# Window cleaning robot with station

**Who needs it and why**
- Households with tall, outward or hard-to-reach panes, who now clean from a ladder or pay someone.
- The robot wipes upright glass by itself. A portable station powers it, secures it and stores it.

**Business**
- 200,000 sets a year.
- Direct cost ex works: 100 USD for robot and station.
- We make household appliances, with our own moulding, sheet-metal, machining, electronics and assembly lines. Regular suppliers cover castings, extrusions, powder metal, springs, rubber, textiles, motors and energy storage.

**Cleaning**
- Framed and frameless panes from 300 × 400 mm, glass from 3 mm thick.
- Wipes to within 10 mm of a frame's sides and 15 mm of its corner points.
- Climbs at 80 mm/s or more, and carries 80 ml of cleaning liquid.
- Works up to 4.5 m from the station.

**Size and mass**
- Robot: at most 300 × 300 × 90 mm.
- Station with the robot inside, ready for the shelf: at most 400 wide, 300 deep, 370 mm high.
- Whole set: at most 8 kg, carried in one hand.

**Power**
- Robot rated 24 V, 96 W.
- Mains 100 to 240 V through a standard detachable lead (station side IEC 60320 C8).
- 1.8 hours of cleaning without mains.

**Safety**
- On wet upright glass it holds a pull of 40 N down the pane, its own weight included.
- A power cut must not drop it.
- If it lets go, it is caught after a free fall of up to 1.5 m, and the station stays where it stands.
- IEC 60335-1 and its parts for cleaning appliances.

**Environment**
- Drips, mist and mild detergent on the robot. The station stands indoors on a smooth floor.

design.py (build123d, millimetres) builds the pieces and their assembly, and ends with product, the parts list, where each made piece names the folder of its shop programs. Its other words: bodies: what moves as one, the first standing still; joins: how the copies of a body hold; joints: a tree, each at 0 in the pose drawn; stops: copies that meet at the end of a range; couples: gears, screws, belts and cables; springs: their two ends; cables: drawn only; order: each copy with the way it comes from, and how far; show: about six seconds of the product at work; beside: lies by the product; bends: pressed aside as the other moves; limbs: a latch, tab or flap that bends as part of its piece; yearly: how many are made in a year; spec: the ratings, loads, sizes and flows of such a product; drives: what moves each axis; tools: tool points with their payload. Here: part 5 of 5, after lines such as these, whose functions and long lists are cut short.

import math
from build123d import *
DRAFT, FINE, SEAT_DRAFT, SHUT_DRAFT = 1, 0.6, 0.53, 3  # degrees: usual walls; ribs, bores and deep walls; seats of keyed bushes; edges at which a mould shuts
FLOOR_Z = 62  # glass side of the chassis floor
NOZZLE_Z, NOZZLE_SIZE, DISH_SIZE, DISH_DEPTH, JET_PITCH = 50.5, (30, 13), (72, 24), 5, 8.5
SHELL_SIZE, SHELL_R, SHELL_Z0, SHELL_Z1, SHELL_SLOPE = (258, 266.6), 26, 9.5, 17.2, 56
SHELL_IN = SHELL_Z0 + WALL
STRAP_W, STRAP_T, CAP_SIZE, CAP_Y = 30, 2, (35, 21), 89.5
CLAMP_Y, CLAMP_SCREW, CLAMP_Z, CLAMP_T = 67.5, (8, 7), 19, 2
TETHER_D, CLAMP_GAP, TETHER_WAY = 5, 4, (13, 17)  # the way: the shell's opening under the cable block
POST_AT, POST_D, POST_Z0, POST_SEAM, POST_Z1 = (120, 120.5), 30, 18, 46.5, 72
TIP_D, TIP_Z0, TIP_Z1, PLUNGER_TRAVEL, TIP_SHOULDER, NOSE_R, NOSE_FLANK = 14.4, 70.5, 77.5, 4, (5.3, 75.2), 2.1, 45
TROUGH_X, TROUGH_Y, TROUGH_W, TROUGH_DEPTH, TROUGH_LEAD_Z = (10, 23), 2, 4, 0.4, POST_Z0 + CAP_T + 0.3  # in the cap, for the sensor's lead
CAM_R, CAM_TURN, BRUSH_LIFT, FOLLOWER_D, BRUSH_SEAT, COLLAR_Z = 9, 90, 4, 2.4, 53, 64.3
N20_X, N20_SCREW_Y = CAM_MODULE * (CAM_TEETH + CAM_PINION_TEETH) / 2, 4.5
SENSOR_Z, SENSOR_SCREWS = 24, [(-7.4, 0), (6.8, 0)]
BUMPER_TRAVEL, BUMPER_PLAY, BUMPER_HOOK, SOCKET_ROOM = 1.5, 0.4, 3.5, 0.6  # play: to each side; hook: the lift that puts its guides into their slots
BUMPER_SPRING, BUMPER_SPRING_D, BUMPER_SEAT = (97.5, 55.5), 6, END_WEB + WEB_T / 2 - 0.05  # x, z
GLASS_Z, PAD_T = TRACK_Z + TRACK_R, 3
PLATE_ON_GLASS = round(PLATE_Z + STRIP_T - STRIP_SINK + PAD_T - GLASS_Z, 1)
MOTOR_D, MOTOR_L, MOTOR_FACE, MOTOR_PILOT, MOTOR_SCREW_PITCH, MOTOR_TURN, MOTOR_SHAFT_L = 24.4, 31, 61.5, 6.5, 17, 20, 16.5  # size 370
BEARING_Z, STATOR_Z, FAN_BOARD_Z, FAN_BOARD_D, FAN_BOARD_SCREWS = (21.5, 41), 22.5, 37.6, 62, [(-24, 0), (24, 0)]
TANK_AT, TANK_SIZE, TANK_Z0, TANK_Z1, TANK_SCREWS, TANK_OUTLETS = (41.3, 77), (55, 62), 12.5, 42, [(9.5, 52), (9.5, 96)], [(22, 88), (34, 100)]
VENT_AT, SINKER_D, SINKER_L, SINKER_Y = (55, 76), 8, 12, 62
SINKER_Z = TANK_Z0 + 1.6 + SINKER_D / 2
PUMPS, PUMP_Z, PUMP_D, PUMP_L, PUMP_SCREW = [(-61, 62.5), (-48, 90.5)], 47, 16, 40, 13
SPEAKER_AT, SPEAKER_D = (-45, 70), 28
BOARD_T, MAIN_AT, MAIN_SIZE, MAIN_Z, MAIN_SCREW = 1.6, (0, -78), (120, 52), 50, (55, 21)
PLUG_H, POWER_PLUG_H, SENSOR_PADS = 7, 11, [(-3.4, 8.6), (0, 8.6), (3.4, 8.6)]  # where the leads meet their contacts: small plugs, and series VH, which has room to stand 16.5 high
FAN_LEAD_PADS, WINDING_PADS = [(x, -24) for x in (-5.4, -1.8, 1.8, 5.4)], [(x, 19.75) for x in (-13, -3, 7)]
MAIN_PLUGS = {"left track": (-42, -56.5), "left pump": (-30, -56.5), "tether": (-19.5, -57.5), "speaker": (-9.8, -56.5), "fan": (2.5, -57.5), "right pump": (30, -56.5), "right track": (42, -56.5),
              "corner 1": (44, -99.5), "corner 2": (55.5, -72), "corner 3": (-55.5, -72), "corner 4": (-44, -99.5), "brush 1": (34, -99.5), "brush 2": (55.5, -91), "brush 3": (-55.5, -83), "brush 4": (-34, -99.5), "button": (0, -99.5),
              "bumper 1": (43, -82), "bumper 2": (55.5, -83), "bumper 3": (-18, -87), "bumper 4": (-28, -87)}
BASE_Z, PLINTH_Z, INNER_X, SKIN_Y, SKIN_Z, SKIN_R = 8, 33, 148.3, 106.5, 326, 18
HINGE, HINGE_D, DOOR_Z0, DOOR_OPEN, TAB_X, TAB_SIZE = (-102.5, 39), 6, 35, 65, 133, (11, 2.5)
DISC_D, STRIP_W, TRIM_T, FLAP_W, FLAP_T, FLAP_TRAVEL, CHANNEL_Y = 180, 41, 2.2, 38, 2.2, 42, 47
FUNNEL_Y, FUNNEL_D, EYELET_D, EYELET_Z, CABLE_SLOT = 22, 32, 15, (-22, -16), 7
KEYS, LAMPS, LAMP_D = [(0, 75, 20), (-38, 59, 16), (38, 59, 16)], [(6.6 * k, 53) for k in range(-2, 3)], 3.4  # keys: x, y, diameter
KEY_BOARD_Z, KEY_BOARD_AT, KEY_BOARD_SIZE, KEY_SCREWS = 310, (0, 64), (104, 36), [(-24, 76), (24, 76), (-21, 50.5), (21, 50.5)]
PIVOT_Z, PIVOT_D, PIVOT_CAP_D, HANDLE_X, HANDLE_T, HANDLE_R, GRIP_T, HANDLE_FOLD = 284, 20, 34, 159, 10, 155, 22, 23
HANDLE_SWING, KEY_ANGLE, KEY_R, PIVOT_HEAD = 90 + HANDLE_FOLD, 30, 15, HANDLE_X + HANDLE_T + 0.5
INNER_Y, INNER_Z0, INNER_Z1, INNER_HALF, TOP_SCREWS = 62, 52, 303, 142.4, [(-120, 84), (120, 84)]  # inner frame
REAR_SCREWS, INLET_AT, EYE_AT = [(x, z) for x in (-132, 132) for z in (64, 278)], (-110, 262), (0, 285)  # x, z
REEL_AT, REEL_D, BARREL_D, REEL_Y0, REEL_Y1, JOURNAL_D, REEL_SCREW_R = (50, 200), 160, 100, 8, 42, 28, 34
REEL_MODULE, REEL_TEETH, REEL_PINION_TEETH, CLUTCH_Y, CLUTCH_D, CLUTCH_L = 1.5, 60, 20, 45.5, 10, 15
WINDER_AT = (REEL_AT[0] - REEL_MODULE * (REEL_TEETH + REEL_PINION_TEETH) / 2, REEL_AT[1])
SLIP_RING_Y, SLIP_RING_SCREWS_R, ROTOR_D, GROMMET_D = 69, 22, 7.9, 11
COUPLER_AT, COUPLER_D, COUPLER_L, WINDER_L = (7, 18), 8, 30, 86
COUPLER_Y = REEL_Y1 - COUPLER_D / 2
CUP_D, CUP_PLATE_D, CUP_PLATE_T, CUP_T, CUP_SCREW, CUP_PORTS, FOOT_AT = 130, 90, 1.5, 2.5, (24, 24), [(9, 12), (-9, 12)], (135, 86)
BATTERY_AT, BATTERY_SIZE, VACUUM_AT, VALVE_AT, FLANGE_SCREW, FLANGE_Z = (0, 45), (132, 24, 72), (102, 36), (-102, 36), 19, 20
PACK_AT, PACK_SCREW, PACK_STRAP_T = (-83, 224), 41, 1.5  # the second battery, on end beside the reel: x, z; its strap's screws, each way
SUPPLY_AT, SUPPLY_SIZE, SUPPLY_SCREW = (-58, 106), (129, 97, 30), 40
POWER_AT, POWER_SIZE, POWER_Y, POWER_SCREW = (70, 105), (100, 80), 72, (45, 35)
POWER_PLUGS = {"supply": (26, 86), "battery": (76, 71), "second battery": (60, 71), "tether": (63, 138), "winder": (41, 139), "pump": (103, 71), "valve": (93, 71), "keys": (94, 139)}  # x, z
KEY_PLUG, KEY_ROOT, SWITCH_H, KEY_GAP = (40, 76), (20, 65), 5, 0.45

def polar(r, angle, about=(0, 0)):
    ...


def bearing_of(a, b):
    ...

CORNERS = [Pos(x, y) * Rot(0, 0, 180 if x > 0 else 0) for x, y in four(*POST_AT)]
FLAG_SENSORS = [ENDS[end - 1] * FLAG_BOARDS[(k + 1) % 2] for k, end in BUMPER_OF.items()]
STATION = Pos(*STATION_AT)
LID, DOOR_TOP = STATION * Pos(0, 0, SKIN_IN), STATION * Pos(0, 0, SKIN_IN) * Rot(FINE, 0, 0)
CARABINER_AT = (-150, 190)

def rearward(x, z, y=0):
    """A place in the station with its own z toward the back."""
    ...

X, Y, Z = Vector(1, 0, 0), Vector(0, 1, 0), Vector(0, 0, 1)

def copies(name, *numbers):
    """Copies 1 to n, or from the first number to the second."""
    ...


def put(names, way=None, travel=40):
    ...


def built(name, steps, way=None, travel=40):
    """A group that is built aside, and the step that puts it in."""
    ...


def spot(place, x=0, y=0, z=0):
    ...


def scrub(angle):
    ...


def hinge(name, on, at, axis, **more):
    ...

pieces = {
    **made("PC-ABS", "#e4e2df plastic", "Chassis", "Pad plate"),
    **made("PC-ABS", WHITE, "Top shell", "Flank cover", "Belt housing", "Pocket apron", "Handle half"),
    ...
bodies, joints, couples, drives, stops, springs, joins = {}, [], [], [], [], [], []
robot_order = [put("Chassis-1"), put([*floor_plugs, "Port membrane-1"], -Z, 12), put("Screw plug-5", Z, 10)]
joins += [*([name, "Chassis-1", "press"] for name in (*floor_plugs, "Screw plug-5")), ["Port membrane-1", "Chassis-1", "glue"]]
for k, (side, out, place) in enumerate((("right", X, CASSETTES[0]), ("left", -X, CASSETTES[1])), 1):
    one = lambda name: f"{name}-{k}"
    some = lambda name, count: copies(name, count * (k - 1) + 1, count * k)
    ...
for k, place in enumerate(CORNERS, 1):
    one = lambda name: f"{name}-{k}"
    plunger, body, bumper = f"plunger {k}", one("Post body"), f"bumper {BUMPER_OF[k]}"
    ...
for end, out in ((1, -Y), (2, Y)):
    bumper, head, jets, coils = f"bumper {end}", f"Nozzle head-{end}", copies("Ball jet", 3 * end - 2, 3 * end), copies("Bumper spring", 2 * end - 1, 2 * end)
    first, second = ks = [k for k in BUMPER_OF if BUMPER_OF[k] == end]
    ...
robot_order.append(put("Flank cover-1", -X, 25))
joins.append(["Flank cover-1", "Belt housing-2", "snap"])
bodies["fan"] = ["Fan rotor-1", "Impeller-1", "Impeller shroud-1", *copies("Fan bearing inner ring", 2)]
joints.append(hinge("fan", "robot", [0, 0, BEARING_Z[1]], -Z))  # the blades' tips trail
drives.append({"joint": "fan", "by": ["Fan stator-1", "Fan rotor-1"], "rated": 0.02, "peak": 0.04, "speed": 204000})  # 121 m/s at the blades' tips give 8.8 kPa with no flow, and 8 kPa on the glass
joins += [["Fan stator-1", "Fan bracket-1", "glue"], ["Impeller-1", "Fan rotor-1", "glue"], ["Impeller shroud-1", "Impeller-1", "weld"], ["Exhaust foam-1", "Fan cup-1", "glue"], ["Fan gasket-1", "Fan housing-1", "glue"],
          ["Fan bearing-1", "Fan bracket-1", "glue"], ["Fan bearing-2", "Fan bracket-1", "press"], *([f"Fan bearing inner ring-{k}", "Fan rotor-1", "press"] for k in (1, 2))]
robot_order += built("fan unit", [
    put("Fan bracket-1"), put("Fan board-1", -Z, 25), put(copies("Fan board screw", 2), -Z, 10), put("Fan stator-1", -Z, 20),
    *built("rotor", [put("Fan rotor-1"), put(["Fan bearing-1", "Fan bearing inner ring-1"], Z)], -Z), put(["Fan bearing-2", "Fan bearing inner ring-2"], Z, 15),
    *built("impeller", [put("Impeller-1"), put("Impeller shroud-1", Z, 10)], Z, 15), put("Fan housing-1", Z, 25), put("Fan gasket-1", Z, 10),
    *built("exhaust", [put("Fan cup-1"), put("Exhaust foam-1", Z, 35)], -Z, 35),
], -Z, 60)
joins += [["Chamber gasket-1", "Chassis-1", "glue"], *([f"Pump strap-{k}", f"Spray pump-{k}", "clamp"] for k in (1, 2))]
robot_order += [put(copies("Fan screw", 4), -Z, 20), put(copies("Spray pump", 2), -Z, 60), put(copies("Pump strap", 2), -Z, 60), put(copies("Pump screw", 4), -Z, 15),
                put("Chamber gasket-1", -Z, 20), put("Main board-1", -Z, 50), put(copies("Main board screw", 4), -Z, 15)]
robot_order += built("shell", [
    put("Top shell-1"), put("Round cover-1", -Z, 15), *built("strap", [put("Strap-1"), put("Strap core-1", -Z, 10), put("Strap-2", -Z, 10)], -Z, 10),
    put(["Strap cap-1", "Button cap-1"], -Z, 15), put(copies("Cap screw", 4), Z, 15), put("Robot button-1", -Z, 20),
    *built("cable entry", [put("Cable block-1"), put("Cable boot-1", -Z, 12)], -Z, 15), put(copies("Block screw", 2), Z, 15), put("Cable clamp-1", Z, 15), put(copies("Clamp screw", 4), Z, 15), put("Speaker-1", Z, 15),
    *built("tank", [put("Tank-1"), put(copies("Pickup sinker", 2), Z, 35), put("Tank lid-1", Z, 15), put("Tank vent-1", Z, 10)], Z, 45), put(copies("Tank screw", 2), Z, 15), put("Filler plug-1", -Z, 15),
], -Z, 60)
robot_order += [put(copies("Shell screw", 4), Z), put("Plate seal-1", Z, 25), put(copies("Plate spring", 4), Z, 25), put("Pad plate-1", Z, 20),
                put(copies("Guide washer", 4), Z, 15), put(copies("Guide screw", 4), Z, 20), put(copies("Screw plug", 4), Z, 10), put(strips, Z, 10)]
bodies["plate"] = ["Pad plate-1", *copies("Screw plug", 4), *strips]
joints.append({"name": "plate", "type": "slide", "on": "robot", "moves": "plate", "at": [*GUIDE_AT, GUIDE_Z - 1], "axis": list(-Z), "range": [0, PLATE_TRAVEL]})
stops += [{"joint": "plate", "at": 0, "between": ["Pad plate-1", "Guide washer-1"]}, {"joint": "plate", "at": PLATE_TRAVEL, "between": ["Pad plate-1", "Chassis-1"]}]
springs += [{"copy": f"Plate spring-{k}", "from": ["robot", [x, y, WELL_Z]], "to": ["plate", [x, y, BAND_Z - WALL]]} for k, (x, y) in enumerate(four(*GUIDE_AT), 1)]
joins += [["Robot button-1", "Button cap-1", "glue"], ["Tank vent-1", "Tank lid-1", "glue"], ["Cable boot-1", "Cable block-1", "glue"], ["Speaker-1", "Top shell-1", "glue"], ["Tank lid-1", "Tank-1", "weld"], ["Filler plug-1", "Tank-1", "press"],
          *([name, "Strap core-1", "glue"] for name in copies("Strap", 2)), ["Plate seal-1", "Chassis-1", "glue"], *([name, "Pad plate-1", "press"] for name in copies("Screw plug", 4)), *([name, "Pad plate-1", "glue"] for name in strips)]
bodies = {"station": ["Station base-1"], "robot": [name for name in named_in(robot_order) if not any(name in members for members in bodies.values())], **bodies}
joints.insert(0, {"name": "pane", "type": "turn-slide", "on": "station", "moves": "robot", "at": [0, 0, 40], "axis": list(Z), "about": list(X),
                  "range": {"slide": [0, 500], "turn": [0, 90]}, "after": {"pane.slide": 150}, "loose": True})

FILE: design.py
# Station
station_order = [
    put("Station base-1"), put(copies("Foot", 4), -Z, 10), put("Floor cup-1", -Z, 15), put("Cup plate-1", -Z, 15), put(copies("Cup screw", 4), -Z, 20),
    put(["Vacuum pump-1", "Vent valve-1", "Battery-1"], Z, 30), put(copies("Flange screw", 4), Z, 15),
    *built("housing", [
        put("Robot pocket-1"), put(copies("Door magnet", 2), -Y, 20), put("Reel bush-1", Y, 15), put("Pocket apron-1", -Y, 15), put("Wiping pad-1", Z, 300),
        *built("door unit", [put("Door-1"), put("Cable flap-1", -Z, 15), put("Door trim-1", -Z, 15), put(copies("Door keeper", 2), -Z, 15)], -Y, 120),
        put("Right side panel-1", X, 25), put("Left side panel-1", -X, 25), put(copies("Pocket screw", 4), Y, 15),
    ], Z, 70),
    put(copies("Base screw", 4), -Z, 40),
    *built("frame unit", [
        put("Inner frame-1"), put("Reel bush-2", -Y, 15), put(["Winder-1", "Winder shaft-1"], Y, 30), put(copies("Winder screw", 4), -Y, 15),
        *built("clutch", [put("Clutch hub-1"), put("Reel pinion-1", Y, 20), put("Clutch washer-1", Y, 15), put("Clutch nut-1", Y, 15)], -Y, 20),
        *built("top unit", [put("Top panel-1"), put("Top trim-1", -Z, 15), put("Cable eyelet-1", -Z, 20), put(["Key set-1", "Light guide-1"], -Z, 20), put("Key board-1", -Z, 15), put(copies("Key board screw", 4), -Z, 15)], Z, 25),
        put(copies("Top screw", 2), -Z, 15), put("Power supply-1", Y), put(copies("Supply screw", 2), -Y, 15), *built("power unit", [put("Power board-1"), put("Rail converter-1", Y, 10)], Y), put(copies("Power board screw", 4), Y, 15),
        put("Battery-2", -Y, 30), put("Battery strap-1", -Y, 15), put(copies("Battery screw", 2), -Y, 15),
        # The barrel is still open when the tether is plugged to the slip ring's leads
        *built("drum", [put("Reel drum-1"), put("Rotor grommet-1", -Y, 45)], -Y, 40), put(["Slip ring-1", "Slip ring rotor-1"], Y, 60), put(copies("Slip ring screw", 3), Y, 15),
        put("Tether coupler-1", -Y, 40), put("Reel flange-1", -Y, 35), put(copies("Reel screw", 3), -Y, 15),
    ], Y, 120),
    put(copies("Frame screw", 4), Y, 15),
    *built("back", [put("Rear cover-1"), put("Mains inlet-1", Y, 25)], Y, 30), put(copies("Rear screw", 4), Y, 20), put("Rope eye-1", Y, 20), put("Carabiner-1", Z, 20),
    *built("handle unit", [put("Handle half-1"), put("Handle half-2", Vector(0, *polar(1, -90 - HANDLE_FOLD)), 20)], Y, 150),
    *(put(f"{name}-{k}", way, 25) for k, way in ((1, X), (2, -X)) for name in ("Handle pivot", "Pivot screw", "Pivot cap")),
]
bodies.update({
    "door": ["Door-1", "Door trim-1", *copies("Door keeper", 2)], "flap": ["Cable flap-1"], "handle": copies("Handle half", 2),
    "reel": ["Reel drum-1", "Reel flange-1", "Slip ring rotor-1", "Rotor grommet-1", "Tether coupler-1", *copies("Reel screw", 3)],
    "winder": ["Winder shaft-1", "Clutch hub-1", "Reel pinion-1", "Clutch washer-1", "Clutch nut-1"],  # under overload the pinion slips on the hub
})
joints += [
    hinge("door", "station", spot(STATION, 0, *HINGE), X, range=[0, DOOR_OPEN], holds_by="hand"),
    {"name": "flap", "type": "slide", "on": "door", "moves": "flap", "at": spot(DOOR_TOP, 0, -30, -1.3), "axis": [0, *polar(1, FINE)], "range": [0, FLAP_TRAVEL]},
    hinge("handle", "station", spot(STATION, z=PIVOT_Z), X, range=[0, HANDLE_SWING], holds_by="hand"),
    hinge("reel", "station", spot(rearward(*REEL_AT, 30)), Y), hinge("winder", "station", spot(rearward(*WINDER_AT, INNER_Y + 8)), Y),
]
stops += [{"joint": "door", "at": 0, "between": ["Door keeper-1", "Door magnet-1"]}, {"joint": "door", "at": DOOR_OPEN, "between": ["Door-1", "Right side panel-1"]},
          {"joint": "flap", "at": 0, "between": ["Cable flap-1", "Door-1"]}, {"joint": "flap", "at": FLAP_TRAVEL, "between": ["Cable flap-1", "Top panel-1"]},
          {"joint": "handle", "at": 0, "between": ["Handle half-1", "Handle pivot-1"]}, {"joint": "handle", "at": HANDLE_SWING, "between": ["Handle half-2", "Handle pivot-1"]}]
couples.append({"follows": "winder", "drive": "reel", "ratio": -REEL_TEETH / REEL_PINION_TEETH, "between": ["Reel pinion-1", "Reel drum-1"]})
# With its brake lifted the winder only keeps 3 N on the cable, which hand or robot draw out. The brake falls in when the encoder sees a fall, when the power
# fails, and when the last metre is reached, which stays on the drum for the clutch to slip
drives.append({"joint": "reel", "by": ["Winder-1", "Winder shaft-1"], "rated": 0.5, "peak": 1.2, "speed": 260, "brake": True})
joins += [
    *([name, "Station base-1", "glue"] for name in copies("Foot", 4)), *([name, "Robot pocket-1", "glue"] for name in copies("Door magnet", 2)), *([name, "Door-1", "glue"] for name in copies("Door keeper", 2)),
    ["Pocket apron-1", "Robot pocket-1", "weld"], ["Wiping pad-1", "Robot pocket-1", "rests"], ["Door trim-1", "Door-1", "weld"], ["Top trim-1", "Top panel-1", "weld"], ["Key set-1", "Top trim-1", "weld"],
    ["Light guide-1", "Top trim-1", "glue"], ["Cable eyelet-1", "Top trim-1", "press"], ["Reel bush-1", "Robot pocket-1", "press"], ["Reel bush-2", "Inner frame-1", "press"],
    ["Rail converter-1", "Power board-1", "solder"], ["Clutch hub-1", "Winder shaft-1", "glue"], ["Clutch nut-1", "Clutch hub-1", "glue"], ["Rotor grommet-1", "Reel drum-1", "press"], ["Slip ring rotor-1", "Rotor grommet-1", "press"], ["Mains inlet-1", "Rear cover-1", "snap"], ["Handle half-1", "Handle half-2", "weld"],
    *([f"Pivot cap-{k}", f"Handle pivot-{k}", "press"] for k in (1, 2)),
]

# Each key bends its arm until it has closed the switch under it; the switch's own 0.25 mm of travel is not drawn
limbs = []
for name, (x, y, d), root in zip(("start key", "left key", "right key"), KEYS, ((15, 67.5), (-25, 63.3), (25, 63.3))):
    way = 1 if x > root[0] else -1
    x0, x1 = sorted((root[0], x + way * (d / 2 + 2)))
    limbs.append({"name": name, "of": "Key set-1", "box": [[x0, y - d / 2 - 2, -8], [x1, y + d / 2 + 2, 5]], "at": spot(LID, *root, -TRIM_T - 0.5), "axis": [0, way, 0],
                  "range": [0, round(math.degrees((KEY_GAP + 0.25) / abs(x - root[0])), 1)]})


def laid(d, corners, on="robot", place=Location()):
    """Points and directions along straight runs, joined by bends of four diameters' radius where there is room."""
    corners = [Vector(spot(place, *c)) for c in corners]
    ways = [(b - a).normalized() for a, b in zip(corners, corners[1:])]
    need = [0, *(4 * d * math.tan(math.radians(a.get_angle(b)) / 2) for a, b in zip(ways, ways[1:])), 0]
    room = [min(1, 0.97 * (b - a).length / (p + q + 1e-6)) for a, b, p, q in zip(corners, corners[1:], need, need[1:])]
    points = [(corners[0], ways[0])]
    for k in range(1, len(ways)):
        back = need[k] * min(room[k - 1], room[k])
        points += [(corners[k] - ways[k - 1] * back, ways[k - 1]), (corners[k] + ways[k] * back, ways[k])]
    return [[on, [round(v, 2) for v in p], [round(v, 3) for v in w]] for p, w in points + [(corners[-1], ways[-1])]]


def lead(d, colour, corners, on="robot", place=Location()):
    return {"d": d, "finish": colour if colour == "clear" else colour + " rubber", "through": laid(d, corners, on, place)}


def pair(d, corners, on="robot", place=Location()):
    """A red and a black core, side by side."""
    return [lead(d, colour, [Vector(c) + Vector(1, 1, 1) * s * 0.36 * d for c in corners], on, place) for colour, s in (("red", 1), ("black", -1))]


def plug_height(name):
    return POWER_PLUG_H if name in ("tether", "fan", "supply", "battery", "second battery") else PLUG_H


def from_main(name, z):
    return [(*MAIN_PLUGS[name], MAIN_Z - BOARD_T - plug_height(name)), (*MAIN_PLUGS[name], z)]


def to_power(name, y=97):
    x, z = POWER_PLUGS[name]
    return [(x, y, z), (x, POWER_Y + BOARD_T + plug_height(name), z)]


def spigot(k, side):
    """The last two points of a hose that goes to a pump's inlet (1) or outlet (-1)."""
    x, y = PUMPS[k][0] + PUMP_L / 2, PUMPS[k][1] + (4, -4)[k] * side
    return [(x + 19, y, PUMP_Z), (x + 4, y, PUMP_Z)]


def into_post(k, *corners):
    return [spot(CORNERS[k], *c) for c in corners]


def to_flag(k, z):
    """From under the end web up to the board of a bumper's switch."""
    x, y, high = spot(FLAG_SENSORS[k], *SENSOR_PADS[1], BOARD_T)
    return [(x, math.copysign(POST_AT[1] - 3, y), z), (x, math.copysign(POST_AT[1] - 3, y), high), (x, y, high)]


def onto_bumper(cable):
    """What lies beyond an end web goes with the bumper there."""
    return {**cable, "through": [[f"bumper {1 + (at[1] > 0)}" if abs(at[1]) > BUMPER_SEAT + 3 else on, at, way] for on, at, way in cable["through"]]}


def in_station(d, colour, corners):
    return lead(d, colour, corners, "station", STATION)


def coil(r, y0, y1, turns):
    at = lambda k: [*polar(r, 180 + 60 * k, REEL_AT), y0 + (y1 - y0) * k / (6 * turns)]
    return [["reel", spot(STATION, at(k)[0], at(k)[2], at(k)[1]), [polar(1, 270 + 60 * k)[0], 0, polar(1, 270 + 60 * k)[1]]] for k in range(6 * turns)]


SENSOR_WAY = [(38, TROUGH_Y, 21.5), (TROUGH_X[1] - 2, TROUGH_Y, TROUGH_LEAD_Z), (TROUGH_X[0] + 2, TROUGH_Y, TROUGH_LEAD_Z), (5, 8, 21.5), (*SENSOR_PADS[1], SENSOR_Z - 0.5)]
BRUSH_WAY = [(40, -1, 22.5), (N20_X + 5, -1, 22.5)]
CABLE_Z, BARREL_R, RAIL = CLAMP_Z - CLAMP_GAP / 2, (BARREL_D + TETHER_D) / 2 + 0.1, "#8a8c8e"
LOW, WIRE_Z, FLAG_LEAD_Z, HOSE_Z, OVER_Z = 15.5, 22, 18, 21, 57.6  # thick leads, thin leads, the bumpers' leads and hoses under the webs; hoses under the floor

# Rails
#   Mains, 100 to 240 V, 1.5 A: inlet to the class II supply, which has the fuse.
#   27 V, limited to 4.8 A: supply to the power board. Its charger gives the rail to the supply if there is mains, and else to the step-up converter, which makes 27 V from two packs in parallel (each 21.9 V, 4.5 Ah, fuse 8 A).
#     It needs no controller: it wakes a flat pack with 0.2 A, charges with 2 A of what the rail leaves, up to 25.2 V, and reads each pack's thermistor.
#   24 V rail (27 V, of which the way to the robot takes up to 3 V), 4 A (6 A peak): power board, main switch, slip ring, tether, main board. A long press on either power button opens the main switch, which cuts the robot's drives.
#   3.3 V, 0.2 A: a step-down converter on the power board and one on the main board.
#   The tether's third core is a LIN bus at the rail's level, which bears the 1.5 V that the return core drops.
# Loads
#   Track motors, 0.5 A, limited to 0.85 A to spare the gears, with Hall encoders: two bridges on the main board, six-way leads.
#   Fan, 3.5 A at most: three-phase driver on the fan board, with a soldered four-way lead and three leads to the windings.
#   Brush motors, 0.1 A: four bridges on the main board. Spray pumps, 0.1 A: two low-side switches with diodes.
#   Optical switches, four under the plungers and four on the bumpers: corner boards, flat three-way leads to the main board. Speaker and button: two-way leads to the main board.
#   Winder, 0.4 A, with encoder and brake (0.1 A): a bridge with current sense and a low-side switch on the power board, eight-way lead.
#   Vacuum pump and vent valve: low-side switches. Keys and lamps: key board, ten-way lead.
cables = [
    # Tether, 6.5 m: main board, clamp, cable block, funnel, three layers on the drum, and through its barrel to the coupler; from there the slip ring's leads
    {"d": TETHER_D, "finish": RAIL + " rubber", "through":
        laid(TETHER_D, [*from_main("tether", LOW), (-49, -32, LOW), (-49, 26, LOW), (0, 52, CABLE_Z), (0, 97, CABLE_Z), (0, 127, 2.8), (0, 160, 2.8), (0, 212, 29), (0, 232, 32)])
        + [["station", [0, 300, 62], [0, 0.55, 0.83]], ["station", [60, 335, 290], [0.45, 0.05, 0.89]], ["station", spot(STATION, -110, FUNNEL_Y, 420), [1, 0, 0]]]
        + laid(TETHER_D, [(0, FUNNEL_Y, 345), (0, FUNNEL_Y, 292), (REEL_AT[0] - BARREL_R - 2 * TETHER_D, FUNNEL_Y, REEL_AT[1] + 25)], "station", STATION)
        + coil(BARREL_R + 2 * TETHER_D, FUNNEL_Y, REEL_Y0 + 3, 2) + coil(BARREL_R + TETHER_D, REEL_Y0 + 3, REEL_Y1 - 3, 6) + coil(BARREL_R, REEL_Y1 - 3, REEL_Y0 + 3, 6)
        + laid(TETHER_D, [(-42, -24, REEL_Y0 + 4), (-38, -5, REEL_Y0 + 5), (-30, COUPLER_AT[1], COUPLER_Y), (COUPLER_AT[0] - COUPLER_L / 2, COUPLER_AT[1], COUPLER_Y)], "reel", rearward(*REEL_AT))},
    lead(2, "black", [(COUPLER_AT[0] + COUPLER_L / 2, COUPLER_AT[1], COUPLER_Y), (34, COUPLER_AT[1], COUPLER_Y), (30, 12, 24), (0, 0, 24), (0, 0, REEL_Y1 - 2)], "reel", rearward(*REEL_AT)),
    # Robot: motors, pumps, speaker, button, the four corners and the bumpers' switches
    lead(3, "black", [*from_main("right track", LOW + 1), (80, -12, LOW + 1), (80, MOTOR_FACE - MOTOR_L - 8, LOW + 1)]),
    lead(3, "black", [*from_main("left track", LOW), (-58, -38, LOW), (-58, 2, LOW), (-80, 2, LOW + 1), (-80, MOTOR_L + 8 - MOTOR_FACE, LOW + 1)]),
    lead(3, "black", [*from_main("fan", WIRE_Z), (0, -46, WIRE_Z), (0, FAN_LEAD_PADS[0][1], WIRE_Z), (0, FAN_LEAD_PADS[0][1], FAN_BOARD_Z - BOARD_T)]),
    *(lead(1.5, "red", [(*polar(9, bearing_of((0, 0), at)), STATOR_Z + 10), (*polar(10, bearing_of((0, 0), at)), STATOR_Z + 11.6), (*polar(math.hypot(*at) - 2, bearing_of((0, 0), at)), STATOR_Z + 11.6), (*at, FAN_BOARD_Z - BOARD_T)])
      for at in WINDING_PADS),
    *pair(1, [*from_main("left pump", WIRE_Z), (-59, -36, WIRE_Z), (-59, 47, WIRE_Z), (-76, PUMPS[0][1], WIRE_Z + 2), (-76, PUMPS[0][1], PUMP_Z - PUMP_D / 2)]),
    *pair(1, [*from_main("right pump", 28), (12, -70, 26), (-32, -70, 26), (-56, -47, WIRE_Z), (-56, 47, WIRE_Z), (-63, PUMPS[1][1], WIRE_Z + 2), (-63, PUMPS[1][1], PUMP_Z - PUMP_D / 2)]),
    *pair(1, [*from_main("speaker", WIRE_Z), (-47, -32, WIRE_Z), (-47, 47, WIRE_Z), (*SPEAKER_AT, 24), (*SPEAKER_AT, SHELL_IN + 6)]),
    *pair(1, [*from_main("button", 32), (0, -CAP_Y, 23), (0, -CAP_Y, 14)]),

    *map(onto_bumper, [
        lead(0.9, "white", [*from_main("corner 1", 20), (72, -106, 20), *into_post(0, *SENSOR_WAY)]),
        lead(0.9, "white", [*from_main("corner 2", WIRE_Z), (70, -47, WIRE_Z), (70.1, 0, 14), (70.6, 106, 14), *into_post(1, *SENSOR_WAY)]),
        lead(0.9, "white", [*from_main("corner 3", WIRE_Z), (-62, -47, WIRE_Z), (-62, 40, 20), (-72, 106, 20), *into_post(2, *SENSOR_WAY)]),
        lead(0.9, "white", [*from_main("corner 4", WIRE_Z), (-68, -106, WIRE_Z), *into_post(3, *SENSOR_WAY)]),
        lead(0.9, "white", [*from_main("bumper 1", FLAG_LEAD_Z), (66, -102, FLAG_LEAD_Z), *to_flag(0, FLAG_LEAD_Z)]),
        lead(0.9, "white", [*from_main("bumper 2", 20), (69, -47, 20), (70, 0, 12.7), (70.1, 106, 12.7), *to_flag(1, FLAG_LEAD_Z)]),
        lead(0.9, "white", [*from_main("bumper 3", FLAG_LEAD_Z), (-63.5, -47, FLAG_LEAD_Z), (-63.5, 40, FLAG_LEAD_Z), (-70, 102, FLAG_LEAD_Z), *to_flag(2, FLAG_LEAD_Z)]),
        lead(0.9, "white", [*from_main("bumper 4", FLAG_LEAD_Z), (-66, -102, FLAG_LEAD_Z), *to_flag(3, FLAG_LEAD_Z)]),
        *pair(1, [*from_main("brush 1", WIRE_Z), (70, -108, WIRE_Z), *into_post(0, *BRUSH_WAY)]),
        *pair(1, [*from_main("brush 2", WIRE_Z), (71.6, -47, WIRE_Z), (71.6, 12, 17), (71.6, 106, 17), *into_post(1, *BRUSH_WAY)]),
        *pair(1, [*from_main("brush 3", 20), (-53, -47, 20), (-53, 47, 20), (-70, 108, 22), *into_post(2, *BRUSH_WAY)]),
        *pair(1, [*from_main("brush 4", 20), (-68, -108, 20), *into_post(3, *BRUSH_WAY)]),
    ]),
    # Spray: limp pickup hoses, whose sinkers follow the water at any heading; tank to pumps; pumps to nozzles
    *(lead(4, "clear", [(x, y, TANK_Z1 - 6), (x, y, SINKER_Z), (x, SINKER_Y - SINKER_L, SINKER_Z)]) for x, y in TANK_OUTLETS),
    *(lead(4, "clear", [(*at, TANK_Z1 + 3), (*at, OVER_Z), (at[0] - 18, at[1] - 11, OVER_Z - 2), *spigot(k, 1)]) for k, at in enumerate(TANK_OUTLETS)),
    onto_bumper(lead(4, "clear", [*spigot(0, -1)[::-1], (-24, 53, HOSE_Z), (-50, 42, HOSE_Z), (-68, 20, HOSE_Z), (-68, -54, HOSE_Z), (-68, -80, 53.8), (0, -84, 53.8), (0, -106, 52.2), (0, -120, NOZZLE_Z)])),
    onto_bumper(lead(4, "clear", [spigot(1, -1)[1], (0, spigot(1, -1)[1][1], PUMP_Z + 3), (0, 120, NOZZLE_Z)])),
    # Station: mains, supply, battery, slip ring, winder, pump, valve and keys
    in_station(4, "black", [(INLET_AT[0], SKIN_Y - 18, INLET_AT[1]), (INLET_AT[0], 75, INLET_AT[1]), (INLET_AT[0], 78, SUPPLY_AT[1] + SUPPLY_SIZE[1] / 2)]),
    *pair(2, [(SUPPLY_AT[0] + SUPPLY_SIZE[0] / 2, 90, 112), (16, 97, 108), *to_power("supply")], "station", STATION),
    *pair(2, [(BATTERY_SIZE[0] / 2, 45, 66), (76, 45, 66), (76, 45, 43), (76, 97, 43), *to_power("battery")], "station", STATION),
    *pair(2, [(PACK_AT[0] + 10, 45, PACK_AT[1] - BATTERY_SIZE[0] / 2), (PACK_AT[0] + 10, 45, 46), (PACK_AT[0] + 10, 97, 46), (POWER_PLUGS["second battery"][0], 97, 46), *to_power("second battery")], "station", STATION),
    in_station(3, "black", [(REEL_AT[0], SLIP_RING_Y + 2.4, REEL_AT[1]), (REEL_AT[0], 99.5, REEL_AT[1]), *to_power("tether", 99.5)]),
    in_station(3, "black", [(WINDER_AT[0] - WINDER_L, 78, 197), (-118, 78, 197), (-118, 97, 172), (20, 97, 172), *to_power("winder")]),
    *pair(1.3, [(VACUUM_AT[0], VACUUM_AT[1] + 13.5, 42), (VACUUM_AT[0], 97, 42), *to_power("pump")], "station", STATION),
    *pair(1.3, [(VALVE_AT[0], VALVE_AT[1] + 8, 42), (VALVE_AT[0], 80, 38), (POWER_PLUGS["valve"][0] - 10, 97, 38), *to_power("valve")], "station", STATION),
    in_station(3, "white", [(*KEY_PLUG, KEY_BOARD_Z - PLUG_H), (*KEY_PLUG, 280), (90, 97, 240), *to_power("keys")]),
    # Floor cup's air hoses, and the safety rope
    in_station(4, "clear", [(VACUUM_AT[0] - 4, VACUUM_AT[1], FLANGE_Z + 68), (VACUUM_AT[0] - 4, VACUUM_AT[1], 106), (30, 14, 106), (*CUP_PORTS[0], 66), (*CUP_PORTS[0], 20)]),
    in_station(4, "clear", [(VALVE_AT[0] + 4, VALVE_AT[1], FLANGE_Z + 42), (VALVE_AT[0] + 4, VALVE_AT[1], 92), (-40, 14, 92), (*CUP_PORTS[1], 60), (*CUP_PORTS[1], 20)]),
    in_station(4, RAIL, [(0, SKIN_Y + 9.5, EYE_AT[1] - 1), (0, 111.5, 255), (0, 111.5, 25), (-30, 150, 3), (CARABINER_AT[0] + 11, CARABINER_AT[1], 3)]),
]

product = {
    "name": "Window cleaning robot with station",
    "yearly": 200000,
    "pieces": pieces, "bodies": bodies, "joins": joins, "joints": joints, "stops": stops, "couples": couples, "springs": springs, "drives": drives, "limbs": limbs,
    "beside": ["Carabiner-1"],
    "bends": [["Plate seal-1", "Pad plate-1"]],
    "tools": [{"on": "Tank-1", "at": [*TANK_AT, 28], "payload_kg": 0.08}],
    "cables": cables,
    "order": station_order + built("whole robot", robot_order, Z, 100),
    "show": [
        {"move": {"pane.slide": 150, "door": 45, "handle": HANDLE_SWING}, "seconds": 1},
        {"move": {"pane.turn": 90, "door": 0, "handle": 0, "fan": 720}, "seconds": 1},
        {"move": {"plate": PLATE_ON_GLASS, **{f"plunger {k}": TIP_Z1 - GLASS_Z for k in range(1, 5)}, **{f"brush lift {k}": CAM_TURN for k in range(1, 5)}, **scrub(-CAM_TURN), "fan": 1800}, "seconds": 0.7},
        {"move": {"pane.slide": 350, "right track": 458, "left track": 458, **scrub(-1500), "fan": 5400, "reel": 183}, "seconds": 2, "steady": True},
        {"move": {"bumper 2": BUMPER_TRAVEL, **scrub(-1700), "fan": 5900}, "seconds": 0.3, "steady": True},
        {"move": {"bumper 2": 0, "pane.slide": 210, "right track": 137, "left track": 137, **scrub(-2700), "fan": 8400, "reel": 55}, "seconds": 1.4, "steady": True},
        {"move": {"bumper 1": BUMPER_TRAVEL, **scrub(-2900), "fan": 8900}, "seconds": 0.3, "steady": True},
    ],
    "spec": {"grams": 7850, "volts": 24, "watts": 96, "run_hours": 1.8,
             "flows": [{"of": "air", "in": [0, 0, FLOOR_Z + 1], "out": [0, 0, SHELL_Z0 - 2]}]},
}
